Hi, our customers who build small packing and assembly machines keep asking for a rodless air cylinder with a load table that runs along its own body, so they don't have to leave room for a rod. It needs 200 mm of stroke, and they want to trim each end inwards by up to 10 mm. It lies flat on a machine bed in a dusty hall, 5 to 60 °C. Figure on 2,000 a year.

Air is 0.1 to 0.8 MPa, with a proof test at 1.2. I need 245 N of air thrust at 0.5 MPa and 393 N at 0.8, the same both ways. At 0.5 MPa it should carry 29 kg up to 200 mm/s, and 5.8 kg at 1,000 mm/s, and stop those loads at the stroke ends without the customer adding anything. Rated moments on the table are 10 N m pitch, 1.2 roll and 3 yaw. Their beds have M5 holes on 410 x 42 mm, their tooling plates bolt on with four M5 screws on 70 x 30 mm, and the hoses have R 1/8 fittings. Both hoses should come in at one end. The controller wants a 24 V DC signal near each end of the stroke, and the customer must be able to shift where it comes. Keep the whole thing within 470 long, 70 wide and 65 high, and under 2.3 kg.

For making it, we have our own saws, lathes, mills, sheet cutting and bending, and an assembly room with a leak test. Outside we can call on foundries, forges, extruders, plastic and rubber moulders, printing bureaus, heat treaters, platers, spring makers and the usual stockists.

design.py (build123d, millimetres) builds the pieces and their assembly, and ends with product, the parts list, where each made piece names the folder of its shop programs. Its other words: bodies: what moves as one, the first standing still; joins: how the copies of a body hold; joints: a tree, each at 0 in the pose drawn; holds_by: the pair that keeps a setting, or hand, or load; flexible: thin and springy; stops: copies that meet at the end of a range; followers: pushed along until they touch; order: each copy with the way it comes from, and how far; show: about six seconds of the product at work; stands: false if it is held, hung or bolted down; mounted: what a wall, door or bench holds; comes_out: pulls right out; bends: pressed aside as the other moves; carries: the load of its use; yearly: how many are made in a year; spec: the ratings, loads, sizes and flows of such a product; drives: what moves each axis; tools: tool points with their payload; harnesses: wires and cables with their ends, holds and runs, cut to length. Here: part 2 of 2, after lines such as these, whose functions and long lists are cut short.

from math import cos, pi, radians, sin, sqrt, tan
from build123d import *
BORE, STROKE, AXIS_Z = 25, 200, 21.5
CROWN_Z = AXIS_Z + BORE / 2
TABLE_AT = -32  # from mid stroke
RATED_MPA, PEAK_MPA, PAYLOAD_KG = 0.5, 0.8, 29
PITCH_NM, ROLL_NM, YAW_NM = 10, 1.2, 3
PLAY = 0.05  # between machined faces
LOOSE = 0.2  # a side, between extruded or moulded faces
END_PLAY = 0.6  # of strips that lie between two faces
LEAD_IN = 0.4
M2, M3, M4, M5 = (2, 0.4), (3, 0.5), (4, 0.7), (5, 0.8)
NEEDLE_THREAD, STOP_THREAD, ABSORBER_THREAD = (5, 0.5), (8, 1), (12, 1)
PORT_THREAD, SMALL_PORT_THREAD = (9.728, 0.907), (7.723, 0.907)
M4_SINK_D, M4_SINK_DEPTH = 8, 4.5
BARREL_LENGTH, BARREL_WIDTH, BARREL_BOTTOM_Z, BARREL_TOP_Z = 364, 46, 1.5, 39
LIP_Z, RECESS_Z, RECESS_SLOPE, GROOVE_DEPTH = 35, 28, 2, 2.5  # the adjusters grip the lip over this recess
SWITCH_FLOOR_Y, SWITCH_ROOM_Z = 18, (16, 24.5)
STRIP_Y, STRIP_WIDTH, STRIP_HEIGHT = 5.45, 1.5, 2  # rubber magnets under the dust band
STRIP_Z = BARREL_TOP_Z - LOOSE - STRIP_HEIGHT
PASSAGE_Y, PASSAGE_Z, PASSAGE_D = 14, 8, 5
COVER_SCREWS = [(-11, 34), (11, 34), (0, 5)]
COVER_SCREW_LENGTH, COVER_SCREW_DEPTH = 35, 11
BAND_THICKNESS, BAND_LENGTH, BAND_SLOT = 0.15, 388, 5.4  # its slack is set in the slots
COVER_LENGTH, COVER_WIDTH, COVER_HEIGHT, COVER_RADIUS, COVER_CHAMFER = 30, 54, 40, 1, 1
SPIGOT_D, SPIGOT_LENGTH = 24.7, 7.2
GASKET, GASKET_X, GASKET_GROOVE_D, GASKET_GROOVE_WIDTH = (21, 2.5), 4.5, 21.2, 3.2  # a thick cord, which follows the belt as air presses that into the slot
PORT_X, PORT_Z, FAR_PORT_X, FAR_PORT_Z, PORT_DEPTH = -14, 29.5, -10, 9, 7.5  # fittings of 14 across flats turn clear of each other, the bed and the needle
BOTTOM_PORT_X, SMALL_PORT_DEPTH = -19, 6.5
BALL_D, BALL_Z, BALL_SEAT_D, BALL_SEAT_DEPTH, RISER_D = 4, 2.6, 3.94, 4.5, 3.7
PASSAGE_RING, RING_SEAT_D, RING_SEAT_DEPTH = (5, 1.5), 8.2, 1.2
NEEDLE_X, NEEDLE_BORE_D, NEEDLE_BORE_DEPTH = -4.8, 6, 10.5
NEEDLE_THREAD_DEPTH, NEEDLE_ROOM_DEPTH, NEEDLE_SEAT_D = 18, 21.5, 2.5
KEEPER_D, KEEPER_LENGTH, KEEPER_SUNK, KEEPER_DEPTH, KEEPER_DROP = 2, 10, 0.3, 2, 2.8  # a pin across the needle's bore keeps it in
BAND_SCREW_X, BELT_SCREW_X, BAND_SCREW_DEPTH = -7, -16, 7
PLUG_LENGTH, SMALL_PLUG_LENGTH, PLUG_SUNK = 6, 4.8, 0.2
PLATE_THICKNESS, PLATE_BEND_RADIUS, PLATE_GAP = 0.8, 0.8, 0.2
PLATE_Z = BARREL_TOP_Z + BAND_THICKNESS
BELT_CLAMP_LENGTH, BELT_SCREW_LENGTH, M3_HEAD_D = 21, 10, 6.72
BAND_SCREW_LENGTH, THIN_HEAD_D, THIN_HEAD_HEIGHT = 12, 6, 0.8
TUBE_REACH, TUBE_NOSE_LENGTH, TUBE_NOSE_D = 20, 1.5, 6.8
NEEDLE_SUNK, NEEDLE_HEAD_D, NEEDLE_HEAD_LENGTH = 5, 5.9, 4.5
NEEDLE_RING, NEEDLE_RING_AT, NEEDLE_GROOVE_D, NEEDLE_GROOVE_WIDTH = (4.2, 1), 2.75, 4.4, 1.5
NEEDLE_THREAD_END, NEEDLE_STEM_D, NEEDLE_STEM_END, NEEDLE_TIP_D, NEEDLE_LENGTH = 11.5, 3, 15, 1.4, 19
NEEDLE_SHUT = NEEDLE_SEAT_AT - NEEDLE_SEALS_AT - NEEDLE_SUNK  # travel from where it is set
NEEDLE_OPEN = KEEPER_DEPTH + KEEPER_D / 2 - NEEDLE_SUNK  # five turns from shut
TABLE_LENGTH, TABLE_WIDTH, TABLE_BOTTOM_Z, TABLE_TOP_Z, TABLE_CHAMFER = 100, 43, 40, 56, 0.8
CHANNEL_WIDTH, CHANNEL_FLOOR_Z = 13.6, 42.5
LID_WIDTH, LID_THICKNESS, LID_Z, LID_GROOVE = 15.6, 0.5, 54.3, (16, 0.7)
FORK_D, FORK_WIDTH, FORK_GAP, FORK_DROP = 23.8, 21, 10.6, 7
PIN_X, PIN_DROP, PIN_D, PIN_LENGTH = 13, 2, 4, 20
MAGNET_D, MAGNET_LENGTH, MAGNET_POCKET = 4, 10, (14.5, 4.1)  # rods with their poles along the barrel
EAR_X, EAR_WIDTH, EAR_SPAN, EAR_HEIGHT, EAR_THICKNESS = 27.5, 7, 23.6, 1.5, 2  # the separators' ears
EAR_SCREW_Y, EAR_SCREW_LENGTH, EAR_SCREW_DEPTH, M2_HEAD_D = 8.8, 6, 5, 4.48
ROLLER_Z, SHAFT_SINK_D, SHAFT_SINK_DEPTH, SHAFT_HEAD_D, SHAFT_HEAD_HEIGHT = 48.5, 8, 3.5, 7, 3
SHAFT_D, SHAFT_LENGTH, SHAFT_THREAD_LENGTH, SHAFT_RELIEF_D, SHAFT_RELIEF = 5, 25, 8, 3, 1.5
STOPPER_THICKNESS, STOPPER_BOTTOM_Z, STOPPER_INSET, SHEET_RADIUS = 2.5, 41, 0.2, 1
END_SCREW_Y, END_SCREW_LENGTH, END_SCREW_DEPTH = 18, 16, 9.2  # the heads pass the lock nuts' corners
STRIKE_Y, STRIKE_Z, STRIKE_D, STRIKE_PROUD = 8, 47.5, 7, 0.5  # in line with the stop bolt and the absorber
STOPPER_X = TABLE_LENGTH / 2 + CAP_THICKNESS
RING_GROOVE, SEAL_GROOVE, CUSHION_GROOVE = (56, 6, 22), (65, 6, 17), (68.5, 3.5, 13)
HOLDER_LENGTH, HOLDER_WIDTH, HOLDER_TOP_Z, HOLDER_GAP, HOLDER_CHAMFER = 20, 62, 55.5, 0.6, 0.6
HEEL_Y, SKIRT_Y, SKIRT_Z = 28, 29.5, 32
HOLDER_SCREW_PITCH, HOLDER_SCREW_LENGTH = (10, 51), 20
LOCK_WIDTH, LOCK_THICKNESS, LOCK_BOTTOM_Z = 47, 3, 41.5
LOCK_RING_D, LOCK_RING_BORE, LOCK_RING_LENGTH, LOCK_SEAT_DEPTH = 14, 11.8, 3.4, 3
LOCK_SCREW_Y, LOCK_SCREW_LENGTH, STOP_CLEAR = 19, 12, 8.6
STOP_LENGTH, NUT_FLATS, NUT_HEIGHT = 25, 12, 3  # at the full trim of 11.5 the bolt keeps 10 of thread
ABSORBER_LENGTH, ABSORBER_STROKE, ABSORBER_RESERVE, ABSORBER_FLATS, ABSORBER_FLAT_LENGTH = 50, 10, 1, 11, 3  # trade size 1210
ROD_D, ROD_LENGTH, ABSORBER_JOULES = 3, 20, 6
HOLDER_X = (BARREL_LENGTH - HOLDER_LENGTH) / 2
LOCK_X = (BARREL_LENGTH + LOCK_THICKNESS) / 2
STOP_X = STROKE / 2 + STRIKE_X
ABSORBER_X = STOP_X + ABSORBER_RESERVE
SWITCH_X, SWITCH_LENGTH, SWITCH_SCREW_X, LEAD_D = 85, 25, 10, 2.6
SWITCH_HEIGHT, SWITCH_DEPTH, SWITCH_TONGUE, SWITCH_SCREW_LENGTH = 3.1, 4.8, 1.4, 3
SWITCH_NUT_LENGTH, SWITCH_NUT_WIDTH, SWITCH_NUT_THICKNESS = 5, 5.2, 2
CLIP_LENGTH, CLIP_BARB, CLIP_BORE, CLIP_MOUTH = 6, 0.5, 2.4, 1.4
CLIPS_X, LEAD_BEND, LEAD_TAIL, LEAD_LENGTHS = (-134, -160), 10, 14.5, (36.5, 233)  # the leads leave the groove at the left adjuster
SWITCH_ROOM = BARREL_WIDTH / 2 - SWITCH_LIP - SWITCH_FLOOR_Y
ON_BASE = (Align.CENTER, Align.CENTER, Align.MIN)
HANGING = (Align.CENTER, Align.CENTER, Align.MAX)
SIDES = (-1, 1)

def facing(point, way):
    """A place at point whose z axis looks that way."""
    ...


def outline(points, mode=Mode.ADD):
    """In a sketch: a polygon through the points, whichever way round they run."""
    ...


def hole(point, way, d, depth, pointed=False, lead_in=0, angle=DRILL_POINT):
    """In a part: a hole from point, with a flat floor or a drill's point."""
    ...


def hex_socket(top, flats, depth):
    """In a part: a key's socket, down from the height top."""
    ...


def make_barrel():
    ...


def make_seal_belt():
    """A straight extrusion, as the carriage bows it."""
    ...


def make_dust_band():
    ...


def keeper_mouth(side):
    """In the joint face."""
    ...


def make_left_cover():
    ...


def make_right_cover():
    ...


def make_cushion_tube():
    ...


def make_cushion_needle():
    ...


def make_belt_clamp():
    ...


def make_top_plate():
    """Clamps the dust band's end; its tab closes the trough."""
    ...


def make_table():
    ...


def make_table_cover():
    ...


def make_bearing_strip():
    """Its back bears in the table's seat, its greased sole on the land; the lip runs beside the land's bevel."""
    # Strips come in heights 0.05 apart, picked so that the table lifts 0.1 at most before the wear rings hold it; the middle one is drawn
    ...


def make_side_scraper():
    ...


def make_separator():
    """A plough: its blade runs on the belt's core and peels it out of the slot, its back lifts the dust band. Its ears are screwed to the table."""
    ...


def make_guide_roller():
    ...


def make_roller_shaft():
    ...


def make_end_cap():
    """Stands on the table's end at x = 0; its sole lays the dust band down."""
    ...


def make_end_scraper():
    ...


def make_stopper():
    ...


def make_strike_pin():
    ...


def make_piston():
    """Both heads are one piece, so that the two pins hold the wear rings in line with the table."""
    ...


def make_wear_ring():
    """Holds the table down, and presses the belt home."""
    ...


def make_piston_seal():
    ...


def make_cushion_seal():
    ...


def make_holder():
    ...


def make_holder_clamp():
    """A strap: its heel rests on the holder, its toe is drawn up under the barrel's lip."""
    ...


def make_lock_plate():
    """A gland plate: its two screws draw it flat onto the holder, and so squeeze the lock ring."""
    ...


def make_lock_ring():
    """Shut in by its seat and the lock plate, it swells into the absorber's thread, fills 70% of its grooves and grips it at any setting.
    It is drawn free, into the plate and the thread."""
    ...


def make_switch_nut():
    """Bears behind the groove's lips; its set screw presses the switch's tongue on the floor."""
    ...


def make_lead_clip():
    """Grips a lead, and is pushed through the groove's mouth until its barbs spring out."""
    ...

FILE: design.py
# Bought parts

def make_absorber():
    """The nose lies at z = 0, the body below."""
    d = ABSORBER_THREAD[0]
    with BuildPart() as body:
        Cylinder(d / 2, ABSORBER_LENGTH, align=HANGING)
        chamfer(body.edges().filter_by(GeomType.CIRCLE), 0.9)
        with Locations([(0, s * (ABSORBER_FLATS + d) / 2, -ABSORBER_LENGTH) for s in SIDES]):
            Box(d, d, ABSORBER_FLAT_LENGTH, align=ON_BASE, mode=Mode.SUBTRACT)
        hole((0, 0, 0), (0, 0, -1), ROD_D + PLAY, ROD_LENGTH)
        hole((0, 0, -ABSORBER_LENGTH), (0, 0, 1), 4, 1.5)  # over the oil filler screw
    return body.part


def make_absorber_rod():
    with BuildPart() as rod:
        with Locations((0, 0, ABSORBER_STROKE)):
            Cylinder(ROD_D / 2, ROD_LENGTH, align=HANGING)
        chamfer(rod.edges().sort_by(Axis.Z)[-1], LEAD_IN)
    return rod.part


def make_cap_screw(length):
    """ISO 4762 M4."""
    with BuildPart() as screw:
        with BuildSketch(Plane.XZ):
            outline([(0, -length), (1.55, -length), (2, 0.5 - length), (2, 0), (3.5, 0), (3.5, 3.6), (3.15, 4), (0, 4)])
        revolve(axis=Axis.Z)
        hex_socket(4, 3, 2.2)
    return screw.part


def make_button_screw(d, length):
    """ISO 7380."""
    head, height, tip = 0.95 * d, 0.55 * d, 0.12 * d
    with BuildPart() as screw:
        with BuildSketch(Plane.XZ):
            with BuildLine():
                rim = Polyline((0.4 * d, height), (0, height), (0, -length), (d / 2 - tip, -length), (d / 2, tip - length), (d / 2, 0), (head, 0), (head, 0.15 * height))
                RadiusArc(rim @ 0, rim @ 1, 1.2 * d)
            make_face()
        revolve(axis=Axis.Z)
        hex_socket(height, (d + 1) / 2, 0.6 * height)
    return screw.part


def make_band_screw():
    with BuildPart() as screw:
        Cylinder(THIN_HEAD_D / 2, THIN_HEAD_HEIGHT, align=ON_BASE)
        Cylinder(M3[0] / 2, BAND_SCREW_LENGTH, align=HANGING)
        chamfer([screw.edges().sort_by(Axis.Z)[end] for end in (0, -1)], LEAD_IN)
        hex_socket(THIN_HEAD_HEIGHT, 1.5, 2)
    return screw.part


def make_countersunk_screw(d, length, head_d):
    """ISO 10642."""
    with BuildPart() as screw:
        with BuildSketch(Plane.XZ):
            outline([(0, -length), (0.4 * d, -length), (d / 2, 0.1 * d - length), (d / 2, (d - head_d) / 2), (head_d / 2, 0), (0, 0)])
        revolve(axis=Axis.Z)
        hex_socket(0, round(0.66 * d, 1), 0.4 * d)
    return screw.part


def make_set_screw(d, length, flats):
    """Set screws, stop bolts and port plugs."""
    with BuildPart() as screw:
        Cylinder(d / 2, length, align=HANGING)
        chamfer(screw.edges().filter_by(GeomType.CIRCLE), min(0.1 * d, LEAD_IN))
        hex_socket(0, flats, min(flats, 0.55 * length))
    return screw.part


def make_lock_nut():
    with BuildPart() as nut:
        Cylinder(NUT_FLATS / 2 + 1, NUT_HEIGHT, align=ON_BASE)
        chamfer(nut.edges().filter_by(GeomType.CIRCLE), 0.8)
        with BuildSketch():
            RegularPolygon(NUT_FLATS / 2, 6, major_radius=False)
        extrude(amount=NUT_HEIGHT, mode=Mode.INTERSECT)
        Hole(STOP_THREAD[0] / 2)
    return nut.part


def make_spring_pin(d, length):
    """ISO 8752, as fitted."""
    with BuildPart() as pin:
        Cylinder(d / 2 + 0.02, length)
        chamfer(pin.edges().filter_by(GeomType.CIRCLE), 0.1 * d)
        Hole(0.3 * d)
        with Locations((d / 2, 0)):
            Box(d, 0.1 * d, length, mode=Mode.SUBTRACT)
    return pin.part


def make_o_ring(bore, cord):
    with BuildPart() as ring:
        Torus((bore + cord) / 2, cord / 2)
    return ring.part


def make_ball():
    with BuildPart() as ball:
        Sphere(BALL_D / 2)
    return ball.part


def make_magnet():
    with BuildPart() as magnet:
        Cylinder(MAGNET_D / 2, MAGNET_LENGTH, align=ON_BASE)
        chamfer(magnet.edges().filter_by(GeomType.CIRCLE), 0.2)
    return magnet.part


def make_magnet_strip():
    with BuildPart() as magnet:
        Box(BARREL_LENGTH - END_PLAY, STRIP_WIDTH, STRIP_HEIGHT, align=ON_BASE)
    return magnet.part


def make_switch():
    """Drops in through the groove's mouth onto its floor at z = 0; the tongue slides under the nut."""
    with BuildPart() as switch:
        Box(SWITCH_LENGTH, SWITCH_HEIGHT, SWITCH_DEPTH, align=ON_BASE)
        chamfer(switch.edges().filter_by(Axis.X), 0.15)
        with Locations((SWITCH_SCREW_X, 0, SWITCH_TONGUE)):
            Box(SWITCH_NUT_LENGTH + END_PLAY, SWITCH_HEIGHT, SWITCH_DEPTH, align=ON_BASE, mode=Mode.SUBTRACT)
    return switch.part


if __name__ == "__main__":
    # Of each pair, copy 1 lies at the left end or at the front, where the switches are.
    bed = Rot(0, 0, 90)
    covers = [bed * Pos(-BARREL_LENGTH / 2, 0, 0), bed * Pos(BARREL_LENGTH / 2, 0, 0) * Rot(0, 0, 180)]
    carriage = bed * Pos(TABLE_AT, 0, 0)
    halves = [carriage * Rot(0, 0, 180), carriage]
    needles = [bed * facing((s * (BARREL_LENGTH / 2 - NEEDLE_X), COVER_WIDTH / 2 - NEEDLE_SUNK, AXIS_Z), (0, -1, 0)) for s in SIDES]
    absorbers = [bed * facing((s * ABSORBER_X, STRIKE_Y, STRIKE_Z), (-s, 0, 0)) for s in SIDES]
    groove = bed * Pos(0, -SWITCH_FLOOR_Y, AXIS_Z) * Rot(90, 0, 0)
    along, back, front, rear, under = (1, 0, 0), (-1, 0, 0), (0, -1, 0), (0, 1, 0), (0, 0, -1)
    small_plug = make_set_screw(SMALL_PORT_THREAD[0], SMALL_PLUG_LENGTH, 4)

    assembly = Compound(children=[
        bed * make_barrel(),  # Barrel-1
        *[bed * Pos(0, s * STRIP_Y, STRIP_Z) * make_magnet_strip() for s in SIDES],  # Magnet strip
        bed * Pos(0, 0, CROWN_Z) * make_seal_belt(),  # Seal belt-1
        bed * Pos(0, 0, BARREL_TOP_Z + BAND_THICKNESS / 2) * make_dust_band(),  # Dust band-1

        covers[0] * make_left_cover(),  # Left cover-1
        covers[1] * make_right_cover(),  # Right cover-1
        *[at * facing((M4_SINK_DEPTH - COVER_LENGTH, y, z), back) * make_cap_screw(COVER_SCREW_LENGTH) for at in covers for y, z in COVER_SCREWS],  # Cover screw
        *[at * facing((GASKET_X, 0, AXIS_Z), along) * make_o_ring(*GASKET) for at in covers],  # Barrel gasket
        *[at * facing((-RING_SEAT_DEPTH / 2, s * PASSAGE_Y, PASSAGE_Z), along) * make_o_ring(*PASSAGE_RING) for at in covers for s in SIDES],  # Passage O-ring
        *[at * facing((SPIGOT_LENGTH, 0, AXIS_Z), along) * make_cushion_tube() for at in covers],  # Cushion tube
        *[at * make_cushion_needle() for at in needles],  # Cushion needle
        *[at * Pos(0, 0, NEEDLE_RING_AT) * make_o_ring(*NEEDLE_RING) for at in needles],  # Needle O-ring
        *[at * Pos(-KEEPER_SUNK - KEEPER_LENGTH / 2, 0, 0) * facing(keeper_mouth(-s), along) * make_spring_pin(KEEPER_D, KEEPER_LENGTH) for at, s in zip(covers, SIDES)],  # Needle pin
        *[at * facing((PLUG_SUNK - COVER_LENGTH, 0, AXIS_Z), back) * small_plug for at in covers],  # Small plug
        covers[1] * facing((PORT_X, -COVER_WIDTH / 2, PORT_Z), front) * make_set_screw(PORT_THREAD[0], PLUG_LENGTH, 5),  # Port plug-1
        *[at * facing((BOTTOM_PORT_X, PASSAGE_Y, PLUG_SUNK), under) * small_plug for at in covers],  # Small plug
        *[at * Pos(PORT_X, -PASSAGE_Y, BALL_Z) * make_ball() for at in covers],  # Sealing ball
        *[at * make_belt_clamp() for at in covers],  # Belt clamp
        *[at * Pos(BELT_SCREW_X, 0, BARREL_TOP_Z) * make_countersunk_screw(M3[0], BELT_SCREW_LENGTH, M3_HEAD_D) for at in covers],  # Belt screw
        *[at * make_top_plate() for at in covers],  # Top plate
        *[at * Pos(BAND_SCREW_X, 0, PLATE_Z + PLATE_THICKNESS) * make_band_screw() for at in covers],  # Band screw

        carriage * make_table(),  # Table-1
        carriage * Pos(0, 0, LID_Z) * make_table_cover(),  # Table cover-1
        carriage * facing((0, 0, ROLLER_Z), front) * make_guide_roller(),  # Guide roller-1
        carriage * facing((0, CHANNEL_WIDTH / 2, ROLLER_Z), front) * make_roller_shaft(),  # Roller shaft-1
        *[at * make_bearing_strip() for at in halves],  # Bearing strip
        *[at * make_side_scraper() for at in halves],  # Side scraper
        *[at * make_separator() for at in halves],  # Separator
        *[at * facing((EAR_X, s * EAR_SCREW_Y, TABLE_BOTTOM_Z + EAR_HEIGHT - EAR_THICKNESS), under) * make_countersunk_screw(M2[0], EAR_SCREW_LENGTH, M2_HEAD_D) for at in halves for s in SIDES],  # Separator screw
        *[at * facing((-MAGNET_LENGTH / 2, (FORK_WIDTH - MAGNET_D) / 2, AXIS_Z), along) * make_magnet() for at in halves],  # Magnet
        *[at * Pos(TABLE_LENGTH / 2, 0, 0) * make_end_cap() for at in halves],  # End cap
        *[at * Pos(STOPPER_X, 0, 0) * Rot(0, 0, -90) * make_end_scraper() for at in halves],  # End scraper
        *[at * facing((TABLE_LENGTH / 2, s * STRIKE_Y, STRIKE_Z), along) * make_strike_pin() for at in halves for s in SIDES],  # Strike pin
        *[at * Pos(STOPPER_X, 0, 0) * make_stopper() for at in halves],  # Stopper
        *[at * facing((STOPPER_X + STOPPER_THICKNESS, s * END_SCREW_Y, STRIKE_Z), along) * make_button_screw(M3[0], END_SCREW_LENGTH) for at in halves for s in SIDES],  # Stopper screw

        carriage * Pos(0, 0, AXIS_Z) * make_piston(),  # Piston-1
        *[at * facing((PIN_X, 0, AXIS_Z - PIN_DROP), rear) * make_spring_pin(PIN_D, PIN_LENGTH) for at in halves],  # Spring pin
        *[at * Pos(RING_GROOVE[0] + RING_GROOVE[1] / 2, 0, AXIS_Z) * make_wear_ring() for at in halves],  # Wear ring
        *[at * Pos(SEAL_GROOVE[0], 0, AXIS_Z) * make_piston_seal() for at in halves],  # Piston seal
        *[at * Pos(CUSHION_GROOVE[0], 0, AXIS_Z) * make_cushion_seal() for at in halves],  # Cushion seal

        *[bed * Pos(s * HOLDER_X, 0, 0) * make_holder() for s in SIDES],  # Holder
        *[bed * Pos(s * HOLDER_X, 0, LIP_Z) * Rot(0, 0, turn) * Pos(0, HOLDER_SCREW_PITCH[1] / 2) * make_holder_clamp() for s in SIDES for turn in (180, 0)],  # Holder clamp
        *[bed * Pos(s * HOLDER_X, 0, HOLDER_TOP_Z - M4_SINK_DEPTH) * at * make_cap_screw(HOLDER_SCREW_LENGTH) for s in SIDES for at in GridLocations(*HOLDER_SCREW_PITCH, 2, 2)],  # Holder screw
        *[at * make_absorber() for at in absorbers],  # Absorber
        *[at * make_absorber_rod() for at in absorbers],  # Absorber rod
        *[bed * Pos(s * (BARREL_LENGTH / 2 - LOCK_SEAT_DEPTH + LOCK_RING_LENGTH / 2), STRIKE_Y, STRIKE_Z) * make_lock_ring() for s in SIDES],  # Lock ring
        *[bed * Pos(s * LOCK_X, 0, 0) * make_lock_plate() for s in SIDES],  # Lock plate
        *[bed * facing((s * (LOCK_X + LOCK_THICKNESS / 2), t * LOCK_SCREW_Y, STRIKE_Z), (s, 0, 0)) * make_cap_screw(LOCK_SCREW_LENGTH) for s in SIDES for t in SIDES],  # Lock screw
        *[bed * facing((s * (STOP_X + STOP_LENGTH), -STRIKE_Y, STRIKE_Z), (s, 0, 0)) * make_set_screw(STOP_THREAD[0], STOP_LENGTH, 4) for s in SIDES],  # Stop bolt
        *[bed * facing((s * (HOLDER_X - HOLDER_LENGTH / 2), -STRIKE_Y, STRIKE_Z), (-s, 0, 0)) * make_lock_nut() for s in SIDES],  # Lock nut

        *[groove * Pos(s * SWITCH_X, 0) * make_switch() for s in SIDES],  # Switch
        *[groove * Pos(s * SWITCH_X + SWITCH_SCREW_X, 0) * make_switch_nut() for s in SIDES],  # Switch nut
        *[groove * Pos(s * SWITCH_X + SWITCH_SCREW_X, 0, SWITCH_TONGUE + SWITCH_SCREW_LENGTH) * make_set_screw(M2[0], SWITCH_SCREW_LENGTH, 0.9) for s in SIDES],  # Switch screw
        *[groove * Pos(x, 0) * make_lead_clip() for x in CLIPS_X],  # Lead clip
    ])


def laid(along, across, up):
    """A point or direction of the cylinder, in the product's frame."""
    return [-across, along, up]


def copies(name, count, first=1):
    return [f"{name}-{n}" for n in range(first, first + count)]


def threaded(thread, start, end, male=True):
    return [{"male": male, "d": thread[0], "pitch": thread[1], "from": start, "to": end}]


def turns(travel, thread):
    """The degrees that screw a thread so far."""
    return round(360 * travel / thread[1])


def put(names, way, travel):
    return {"put": [names] if isinstance(names, str) else names, "from": way, "travel": travel}


ENDS = [(1, -1, "left"), (2, 1, "right")]  # copy number, side in x, name
ABOVE, BELOW, FRONT, REAR = laid(0, 0, 1), laid(0, 0, -1), laid(0, -1, 0), laid(0, 1, 0)
LEFT, RIGHT = laid(-1, 0, 0), laid(1, 0, 0)


def piston_head_steps(n, s, name):
    return [put(f"Wear ring-{n}", laid(s, 0, 0), 25), put(f"Piston seal-{n}", laid(s, 0, 0), 15), put(f"Cushion seal-{n}", laid(s, 0, 0), 10)]


def cover_groups(n, s, name):
    inside = laid(-s, 0, 0)
    return [
        {"group": f"{name} needle", "steps": [{"put": [f"Cushion needle-{n}"]}, put(f"Needle O-ring-{n}", REAR, 8)]},
        {"group": f"{name} cover", "steps": [
            {"put": [f"{name.title()} cover-1"]},
            put([f"Sealing ball-{n}", f"Small plug-{n + 2}"], BELOW, 10),
            put(f"Cushion tube-{n}", inside, 12),
            put([f"Barrel gasket-{n}", *copies("Passage O-ring", 2, 2 * n - 1)], inside, 35),
            put(f"@{name} needle", REAR, 30),
            put(f"Needle pin-{n}", inside, 15),
            put(f"Small plug-{n}", laid(s, 0, 0), 10),
            *([put("Port plug-1", REAR, 10)] if s > 0 else [])]}]


def cover_steps(n, s, name):
    return [put(f"@{name} cover", laid(s, 0, 0), 40), put(copies("Cover screw", 3, 3 * n - 2), laid(s, 0, 0), 45),
            put(f"Belt clamp-{n}", ABOVE, 12), put(f"Belt screw-{n}", ABOVE, 15)]


def slid(names, length):
    """Laid on the barrel that far off, and pushed along it into place."""
    return {"put": names, "path": [laid(length, 0, 0), laid(0, 0, 25)]}


def table_end_steps(n, s, name):
    return [slid([f"End cap-{n}"], s * 5), slid([f"End scraper-{n}"], s * 5), slid(copies("Strike pin", 2, 2 * n - 1), s * 10),
            slid([f"Stopper-{n}"], s * 8), slid(copies("Stopper screw", 2, 2 * n - 1), s * 20)]


def adjuster_steps(n, s, name):
    outside = laid(s, 0, 0)
    return [
        {"group": f"{name} adjuster", "steps": [
            {"put": [f"Holder-{n}"]},
            put(f"Stop bolt-{n}", outside, 30),
            put(f"Lock nut-{n}", laid(-s, 0, 0), 8),
            put([f"Absorber-{n}", f"Absorber rod-{n}"], outside, 45),
            put(f"Lock ring-{n}", outside, 35),
            put(f"Lock plate-{n}", outside, 35),
            put(copies("Lock screw", 2, 2 * n - 1), outside, 40)]},
        put(f"@{name} adjuster", ABOVE, 30),
        *[{"put": [clamp], "path": [laid(0, 0, SKIRT_Z - LIP_Z - 0.2), laid(0, t * 15, 0)]} for clamp, t in zip(copies("Holder clamp", 2, 2 * n - 1), SIDES)],
        put(copies("Holder screw", 4, 4 * n - 3), ABOVE, 30)]


def switch_steps(n, s, name):
    return [put(f"Switch nut-{n}", laid(s, 0, 0), 120),
            {"put": [f"Switch-{n}"], "path": [laid(-SWITCH_NUT_LENGTH - 1, 0, 0), laid(0, -10, 0)]},
            put(f"Switch screw-{n}", FRONT, 10)]


def switch_lead(n, s, name):
    """Both leads run in the groove to the left adjuster; the right switch's dives under the left switch."""
    y, low, clip = -SWITCH_FLOOR_Y - SWITCH_ROOM / 2, SWITCH_ROOM_Z[0] + LEAD_D / 2 + LOOSE, CLIPS_X[n - 1]
    dive = [(2 * SWITCH_LENGTH - SWITCH_X, AXIS_Z), (SWITCH_LENGTH - SWITCH_X, low), (clip + 2 * LEAD_BEND, low)] if s > 0 else []
    return {"name": f"{name.title()} switch lead", "after": f"Switch screw-{n}",
            "ends": {"switch": {"on": f"Switch-{n}", "by": "lead", "at": laid(s * SWITCH_X - SWITCH_LENGTH / 2, y, AXIS_Z), "out": LEFT},
                     "controller": {"by": "open", "at": laid(clip - CLIP_LENGTH / 2 - LEAD_BEND, y - LEAD_BEND / 2, AXIS_Z), "out": laid(1, 1, 0)}},
            "holds": {"clip": {"by": f"Lead clip-{n}", "at": laid(clip, y, AXIS_Z), "along": LEFT, "after": f"Lead clip-{n}"}},
            "runs": [{"via": ["switch", LEAD_LENGTHS[n - 1], *[laid(x, y, z) for x, z in dive], "clip"], "dressed": True}, ["clip", LEAD_TAIL, "controller"]],
            "cables": [{"kind": "2x0.14 cable", "d": LEAD_D, "from": "switch", "to": "controller",
                        "cores": [["+24V", "1", "1", "brown", 0.04], [f"{name.upper()}_SWITCH", "2", "2", "blue", 0.04]]}]}


PISTON_AREA = pi * BORE ** 2 / 4
TRAVEL = [s * STROKE / 2 - TABLE_AT for s in SIDES]
NEEDLE_TURNS = [turns(travel, NEEDLE_THREAD) for travel in (NEEDLE_OPEN, NEEDLE_SHUT)]
ABSORBER = f"hydraulic shock absorber M12x1, {ABSORBER_STROKE} mm stroke, {ABSORBER_JOULES} J, with return spring"
ANODISED = "anodised aluminium"

product = {
    "name": "Rodless pneumatic cylinder, 25 mm bore, 200 mm stroke",
    "yearly": 2000,
    "pieces": {
        "Barrel": {"folder": "barrel", "material": "aluminium 6063-T6", "finish": ANODISED},
        "Seal belt": {"folder": "seal_belt", "material": "TPU", "finish": "#d9c9a0 plastic"},  # 60 Shore D
        "Dust band": {"folder": "dust_band", "material": "stainless spring steel 301", "finish": "stainless steel", "flexible": True},  # rolled hard, and so magnetic
        "Left cover": {"folder": "left_cover", "material": "aluminium 6061-T6", "finish": ANODISED,
                       "threads": threaded(NEEDLE_THREAD, *[[NEEDLE_X, COVER_WIDTH / 2 - depth, AXIS_Z] for depth in (NEEDLE_BORE_DEPTH, NEEDLE_THREAD_DEPTH)], male=False)},
        "Right cover": {"folder": "right_cover", "material": "aluminium 6061-T6", "finish": ANODISED,
                        "threads": threaded(NEEDLE_THREAD, *[[NEEDLE_X, depth - COVER_WIDTH / 2, AXIS_Z] for depth in (NEEDLE_BORE_DEPTH, NEEDLE_THREAD_DEPTH)], male=False)},
        "Cushion tube": {"folder": "cushion_tube", "material": "brass C360", "finish": "brass"},
        "Cushion needle": {"folder": "cushion_needle", "material": "free-cutting steel 11SMnPb30", "finish": "nickel",
                           "threads": threaded(NEEDLE_THREAD, [0, 0, NEEDLE_THREAD_END], [0, 0, NEEDLE_HEAD_LENGTH + NEEDLE_GROOVE_WIDTH])},
        "Belt clamp": {"folder": "belt_clamp", "material": "acetal (POM)", "finish": "black plastic"},
        "Top plate": {"folder": "top_plate", "material": "stainless steel 304", "finish": "stainless steel"},
        "Table": {"folder": "table", "material": "aluminium 6063-T6", "finish": ANODISED,
                  "threads": threaded(M4, [0, CHANNEL_WIDTH / 2, ROLLER_Z], [0, TABLE_WIDTH / 2, ROLLER_Z], male=False)},
        "Table cover": {"folder": "table_cover", "material": "stainless steel 304", "finish": "stainless steel"},
        "Guide roller": {"folder": "guide_roller", "material": "acetal (POM)", "finish": "white plastic"},
        "Roller shaft": {"folder": "roller_shaft", "material": "stainless steel 303", "finish": "stainless steel",
                         "threads": threaded(M4, [0, 0, -SHAFT_THREAD_LENGTH], [0, 0, -SHAFT_RELIEF])},
        "Bearing strip": {"folder": "bearing_strip", "material": "acetal (POM)", "finish": "white plastic"},
        "Side scraper": {"folder": "side_scraper", "material": "acetal (POM)", "finish": "light grey plastic"},
        "Separator": {"folder": "separator", "material": "acetal (POM)", "finish": "white plastic"},
        "End cap": {"folder": "end_cap", "material": "acetal (POM)", "finish": "#cfd1d3 plastic"},
        "End scraper": {"folder": "end_scraper", "material": "rubber NBR", "finish": "black rubber"},
        "Strike pin": {"folder": "strike_pin", "material": "bolt steel 23MnB4", "finish": "chrome"},
        "Stopper": {"folder": "stopper", "material": "steel DC01", "finish": "nickel"},
        "Piston": {"folder": "piston", "material": "aluminium 6061-T6", "finish": "aluminium"},  # chromated
        "Wear ring": {"folder": "wear_ring", "material": "acetal (POM)", "finish": "dark grey plastic", "flexible": True},
        "Piston seal": {"folder": "piston_seal", "material": "rubber NBR", "finish": "black rubber"},
        "Cushion seal": {"folder": "cushion_seal", "material": "rubber NBR", "finish": "black rubber"},
        "Holder": {"folder": "holder", "material": "aluminium 6061-T6", "finish": ANODISED,
                   "threads": threaded(STOP_THREAD, *[[s * HOLDER_LENGTH / 2, -STRIKE_Y, STRIKE_Z] for s in SIDES], male=False)},
        "Holder clamp": {"folder": "holder_clamp", "material": "steel C45", "finish": "nickel"},
        "Lock plate": {"folder": "lock_plate", "material": "alloy steel 42CrMo4", "finish": "nickel"},
        "Lock ring": {"folder": "lock_ring", "material": "TPU", "finish": "black plastic"},  # 95 Shore A
        "Switch nut": {"folder": "switch_nut", "material": "aluminium 6063-T6", "finish": "black anodised aluminium"},
        "Lead clip": {"folder": "lead_clip", "material": "rubber NBR", "finish": "black rubber"},

        "Absorber": {"bought": ABSORBER, "material": "steel", "finish": "blackened steel", "grams": 30,
                     "threads": threaded(ABSORBER_THREAD, [0, 0, 0], [0, 0, -ABSORBER_LENGTH])},
        "Absorber rod": {"bought": ABSORBER, "material": "steel", "finish": "blackened steel", "grams": 1.1},
        "Stop bolt": {"bought": "hardened flat-point socket stop screw M8x1 x 25", "material": "steel", "finish": "nickel", "grams": 8,
                      "threads": threaded(STOP_THREAD, [0, 0, 0], [0, 0, -STOP_LENGTH])},
        "Lock nut": {"bought": "thin lock nut M8x1, 12 across flats x 3", "material": "steel", "finish": "nickel", "grams": 2,
                     "threads": threaded(STOP_THREAD, [0, 0, 0], [0, 0, NUT_HEIGHT], male=False)},
        "Port plug": {"bought": "socket taper plug R1/8 with sealant", "material": "steel", "finish": "nickel", "grams": 3,
                      "threads": threaded(PORT_THREAD, [0, 0, 0], [0, 0, -PLUG_LENGTH])},
        "Small plug": {"bought": "socket taper plug R1/16 with sealant", "material": "steel", "finish": "nickel", "grams": 1.4,
                       "threads": threaded(SMALL_PORT_THREAD, [0, 0, 0], [0, 0, -SMALL_PLUG_LENGTH])},
        "Switch": {"bought": "magnetic cylinder sensor, two-wire, 24 V DC 40 mA, with lead", "material": "PBT", "finish": "black plastic", "grams": 2},
        "Magnet strip": {"bought": "self-adhesive rubber magnet strip 1.5 x 2", "material": "rubber", "finish": "black rubber", "grams": 4},
        "Spring pin": {"bought": "slotted spring pin ISO 8752 4x20", "material": "spring steel", "finish": "blackened steel", "grams": 1.2},
        "Needle pin": {"bought": "slotted spring pin ISO 8752 2x10", "material": "spring steel", "finish": "blackened steel", "grams": 0.15},
        "Magnet": {"bought": "MAGNET 4x10"},
        "Sealing ball": {"bought": "BALL 4"},
        "Barrel gasket": {"bought": "ORING 21x2.5"},
        "Passage O-ring": {"bought": "ORING 5x1.5"},
        "Needle O-ring": {"bought": "ORING 4.2x1"},
        "Cover screw": {"bought": "ISO4762 M4x35", "finish": "nickel"},
        "Holder screw": {"bought": "ISO4762 M4x20", "finish": "nickel"},
        "Lock screw": {"bought": "ISO4762 M4x12", "finish": "nickel"},
        "Stopper screw": {"bought": "ISO7380 M3x16", "finish": "nickel"},
        "Band screw": {"bought": "thin-head socket screw M3x12, head 6 x 0.8", "material": "stainless steel", "finish": "stainless steel", "grams": 0.7,
                       "threads": threaded(M3, [0, 0, 0], [0, 0, -BAND_SCREW_LENGTH])},
        "Belt screw": {"bought": "ISO10642 M3x10"},
        "Separator screw": {"bought": "ISO10642 M2x6"},
        "Switch screw": {"bought": "ISO4026 M2x3"},
    },
    "bodies": {
        "barrel": ["Barrel-1"],
        "table": ["Table-1", "Table cover-1", "Roller shaft-1", "Piston-1", *copies("Strike pin", 4), *copies("Stopper screw", 4), *copies("Separator screw", 4),
                  *[copy for name in ("Bearing strip", "Side scraper", "Separator", "Magnet", "End cap", "End scraper", "Stopper",
                                      "Spring pin", "Wear ring", "Piston seal", "Cushion seal") for copy in copies(name, 2)]],
        "roller": ["Guide roller-1"],
        **{f"{name} rod": [f"Absorber rod-{n}"] for n, s, name in ENDS},
        **{f"{name} bolt": [f"Stop bolt-{n}"] for n, s, name in ENDS},
        **{f"{name} nut": [f"Lock nut-{n}"] for n, s, name in ENDS},
        **{f"{name} needle": [f"Cushion needle-{n}", f"Needle O-ring-{n}"] for n, s, name in ENDS},
    },
    # On screws and on the roller's shaft, "glue" is a thread locker that a key undoes
    "joins": [["Roller shaft-1", "Table-1", "glue"], ["Seal belt-1", "Barrel-1", "snap"]] + [join for n, s, name in ENDS for join in (
        [f"Cushion tube-{n}", f"{name.title()} cover-1", "press"],
        [f"Sealing ball-{n}", f"{name.title()} cover-1", "press"],
        [f"Spring pin-{n}", "Table-1", "press"],
        [f"Spring pin-{n}", "Piston-1", "press"],
        [f"Needle pin-{n}", f"{name.title()} cover-1", "press"],
        [f"Magnet-{n}", "Table-1", "glue"],
        [f"Magnet strip-{n}", "Barrel-1", "glue"],
        [f"Lead clip-{n}", "Barrel-1", "snap"],
        [f"Wear ring-{n}", "Piston-1", "snap"],
        *[[f"{screw}-{n}", f"{name.title()} cover-1", "glue"] for screw in ("Belt screw", "Band screw")],
        *[[screw, "Table-1", "glue"] for screw in copies("Stopper screw", 2, 2 * n - 1)])],
    # The switches are set to trip where the cushions begin; shifted out by 15 they signal the stroke's ends.
    "joints": [
        {"name": "travel", "type": "slide", "on": "barrel", "moves": "table", "at": laid(TABLE_AT, 0, AXIS_Z), "axis": RIGHT, "range": TRAVEL},
        {"name": "guide roller", "type": "hinge", "on": "table", "moves": "roller", "at": laid(TABLE_AT, 0, ROLLER_Z), "axis": REAR},
        *[{"name": f"{name} absorber", "type": "slide", "on": "barrel", "moves": f"{name} rod", "at": laid(s * ABSORBER_X, STRIKE_Y, STRIKE_Z),
           "axis": laid(s, 0, 0), "range": [0, ABSORBER_STROKE]} for n, s, name in ENDS],
        *[{"name": f"{name} trim", "type": "screw", "on": "barrel", "moves": f"{name} bolt", "at": laid(s * STOP_X, -STRIKE_Y, STRIKE_Z),
           "axis": laid(-s, 0, 0), "pitch": STOP_THREAD[1], "range": [0, turns(STOP_LENGTH, STOP_THREAD)], "comes_out": True,
           "holds_by": [f"Lock nut-{n}", f"Holder-{n}"]} for n, s, name in ENDS],
        *[{"name": f"{name} lock", "type": "screw", "on": f"{name} bolt", "moves": f"{name} nut", "at": laid(s * STOP_X, -STRIKE_Y, STRIKE_Z),
           "axis": laid(-s, 0, 0), "pitch": STOP_THREAD[1], "range": [0, turns(NUT_HEIGHT + STOP_THREAD[1], STOP_THREAD)], "comes_out": True,
           "holds_by": [f"Lock nut-{n}", f"Holder-{n}"]} for n, s, name in ENDS],
        *[{"name": f"{name} cushion", "type": "screw", "on": "barrel", "moves": f"{name} needle", "at": laid(s * (BARREL_LENGTH / 2 - NEEDLE_X), COVER_WIDTH / 2, AXIS_Z),
           "axis": FRONT, "pitch": NEEDLE_THREAD[1], "range": NEEDLE_TURNS,
           "holds_by": [f"Needle O-ring-{n}", f"{name.title()} cover-1"]} for n, s, name in ENDS]],
    "stops": [{"joint": "travel", "at": TRAVEL[0], "between": ["Strike pin-2", "Stop bolt-1"]},
              {"joint": "travel", "at": TRAVEL[1], "between": ["Strike pin-3", "Stop bolt-2"]},
              *[{"joint": f"{name} lock", "at": 0, "between": [f"Lock nut-{n}", f"Holder-{n}"]} for n, s, name in ENDS],
              *[{"joint": f"{name} cushion", "at": NEEDLE_TURNS[0], "between": [f"Cushion needle-{n}", f"Needle pin-{n}"]} for n, s, name in ENDS],
              *[{"joint": f"{name} cushion", "at": NEEDLE_TURNS[1], "between": [f"Cushion needle-{n}", f"{name.title()} cover-1"]} for n, s, name in ENDS]],
    "followers": [{"joint": "left absorber", "between": ["Absorber rod-1", "Strike pin-1"], "toward": -1},
                  {"joint": "right absorber", "between": ["Absorber rod-2", "Strike pin-4"], "toward": -1}],

    "bends": [*[["Seal belt-1", other] for other in ("Table-1", "Piston-1", *copies("Separator", 2), *copies("Wear ring", 2), *copies("Piston seal", 2), *copies("Cushion seal", 2))],
              *[["Dust band-1", other] for other in ("Table-1", *copies("Separator", 2), *copies("End cap", 2), *copies("End scraper", 2), *copies("Stopper", 2))]],
    "drives": [{"joint": "travel", "by": ["Barrel-1", "Piston-1"], "rated": round(PISTON_AREA * RATED_MPA), "peak": round(PISTON_AREA * PEAK_MPA), "speed": 1000}],
    # Full payload and full speed don't go together: 29 kg up to 200 mm/s, and from there in inverse ratio to the speed, 5.8 kg at 1000 mm/s.
    # With the rated thrust that asks 5.1 J of an absorber's 6, and 0.06 MPa m/s of the bearing strips.
    "tools": [{"on": "Table-1", "at": laid(TABLE_AT, 0, TABLE_TOP_Z), "payload_kg": PAYLOAD_KG}],
    # Supply: air at 0.1 to 0.8 MPa from the machine's five-port valve, at the left cover's two Rp 1/8 ports; its dump valve is the emergency stop.
    # The only rail is 24 V DC from the machine's controller: 40 mA at most through each switch and its own two-core lead, to one input each.
    # The leads are half a metre long or more, and are drawn as far as they lie on the cylinder
    "harnesses": [switch_lead(*end) for end in ENDS],
    "order": [
        {"put": ["Barrel-1"]},
        put(copies("Magnet strip", 2), ABOVE, 10),
        *[step for end in reversed(ENDS) for step in switch_steps(*end)],
        put(copies("Lead clip", 2), FRONT, 10),
        {"group": "piston", "steps": [{"put": ["Piston-1"]}, *[step for end in ENDS for step in piston_head_steps(*end)]]},
        {"group": "carriage", "steps": [
            {"put": ["Table-1"]},
            put("Magnet-1", FRONT, 20),
            put("Magnet-2", REAR, 20),
            put(copies("Separator", 2), BELOW, 35),
            put(copies("Separator screw", 4), BELOW, 35),
            put("Seal belt-1", BELOW, 30),
            put("@piston", BELOW, 30),
            put(copies("Spring pin", 2), FRONT, 35)]},
        # One arm pushes the carriage; the other, through the barrel's slot, hooks the belt's leading slot and draws it ahead
        put("@carriage", LEFT, 400),
        *[group for end in ENDS for group in cover_groups(*end)],
        *[step for end in ENDS for step in cover_steps(*end)],
        slid(copies("Bearing strip", 2), TABLE_LENGTH + 5),
        slid(copies("Side scraper", 2), TABLE_LENGTH + 5),
        put("Dust band-1", ABOVE, 25),
        put("Guide roller-1", ABOVE, 20),
        put("Roller shaft-1", FRONT, 45),
        put("Table cover-1", RIGHT, 105),
        *[step for end in ENDS for step in table_end_steps(*end)],
        put(copies("Top plate", 2), ABOVE, 15),
        put(copies("Band screw", 2), ABOVE, 20),
        *[step for end in ENDS for step in adjuster_steps(*end)],
    ],
    "show": [{"move": {"travel": TRAVEL[1]}, "seconds": 1.3}, {"move": {"travel": TRAVEL[0]}, "seconds": 1.7},
             {"move": {"travel": TRAVEL[1]}, "seconds": 1.7}, {"move": {"travel": 0}, "seconds": 1.3}],
    "carries": [{"on": ["Table-1"], "newtons": round(9.81 * PAYLOAD_KG)}],
    "stands": False,
    "mounted": ["Left cover-1", "Right cover-1"],
    "spec": {
        "grams": 2000,
        "size": [HOLDER_WIDTH, BARREL_LENGTH + 2 * COVER_LENGTH, TABLE_TOP_Z],
        "volts": 24,
        "mates": [["Table-1", "M5"], ["Left cover-1", "G1/8"]],  # the ports are Rp 1/8, the sealing thread of that size
        # Working pressure, an absorber's full blow, and the rated moments as forces at the table's end and edge
        "loads": [{"in": "Barrel-1", "bar": 10 * PEAK_MPA},
                  {"on": "Absorber-1", "newtons": round(1000 * ABSORBER_JOULES / (ABSORBER_STROKE - ABSORBER_RESERVE)), "way": LEFT,
                   "at": laid(-ABSORBER_X, STRIKE_Y, STRIKE_Z)},
                  {"on": "Table-1", "newtons": round(2000 * PITCH_NM / TABLE_LENGTH), "way": BELOW, "at": laid(TABLE_AT + TABLE_LENGTH / 2, 0, TABLE_TOP_Z)},
                  {"on": "Table-1", "newtons": round(2000 * ROLL_NM / TABLE_WIDTH), "way": BELOW, "at": laid(TABLE_AT, TABLE_WIDTH / 2, TABLE_TOP_Z)},
                  {"on": "Table-1", "newtons": round(2000 * YAW_NM / TABLE_LENGTH), "way": REAR, "at": laid(TABLE_AT + TABLE_LENGTH / 2, -TABLE_WIDTH / 2, STRIKE_Z)}],
        # From the left cover's ports to the two chambers
        "flows": [{"of": "air", "bar": 10 * PEAK_MPA, "in": laid(x - BARREL_LENGTH / 2, COVER_WIDTH / 2 - 2, z),
                   "out": laid(s * (STOP_X - TUBE_REACH), 0, AXIS_Z), "bore": 3}
                  for s, x, z in ((-1, PORT_X, PORT_Z), (1, FAR_PORT_X, FAR_PORT_Z))],
    },
}
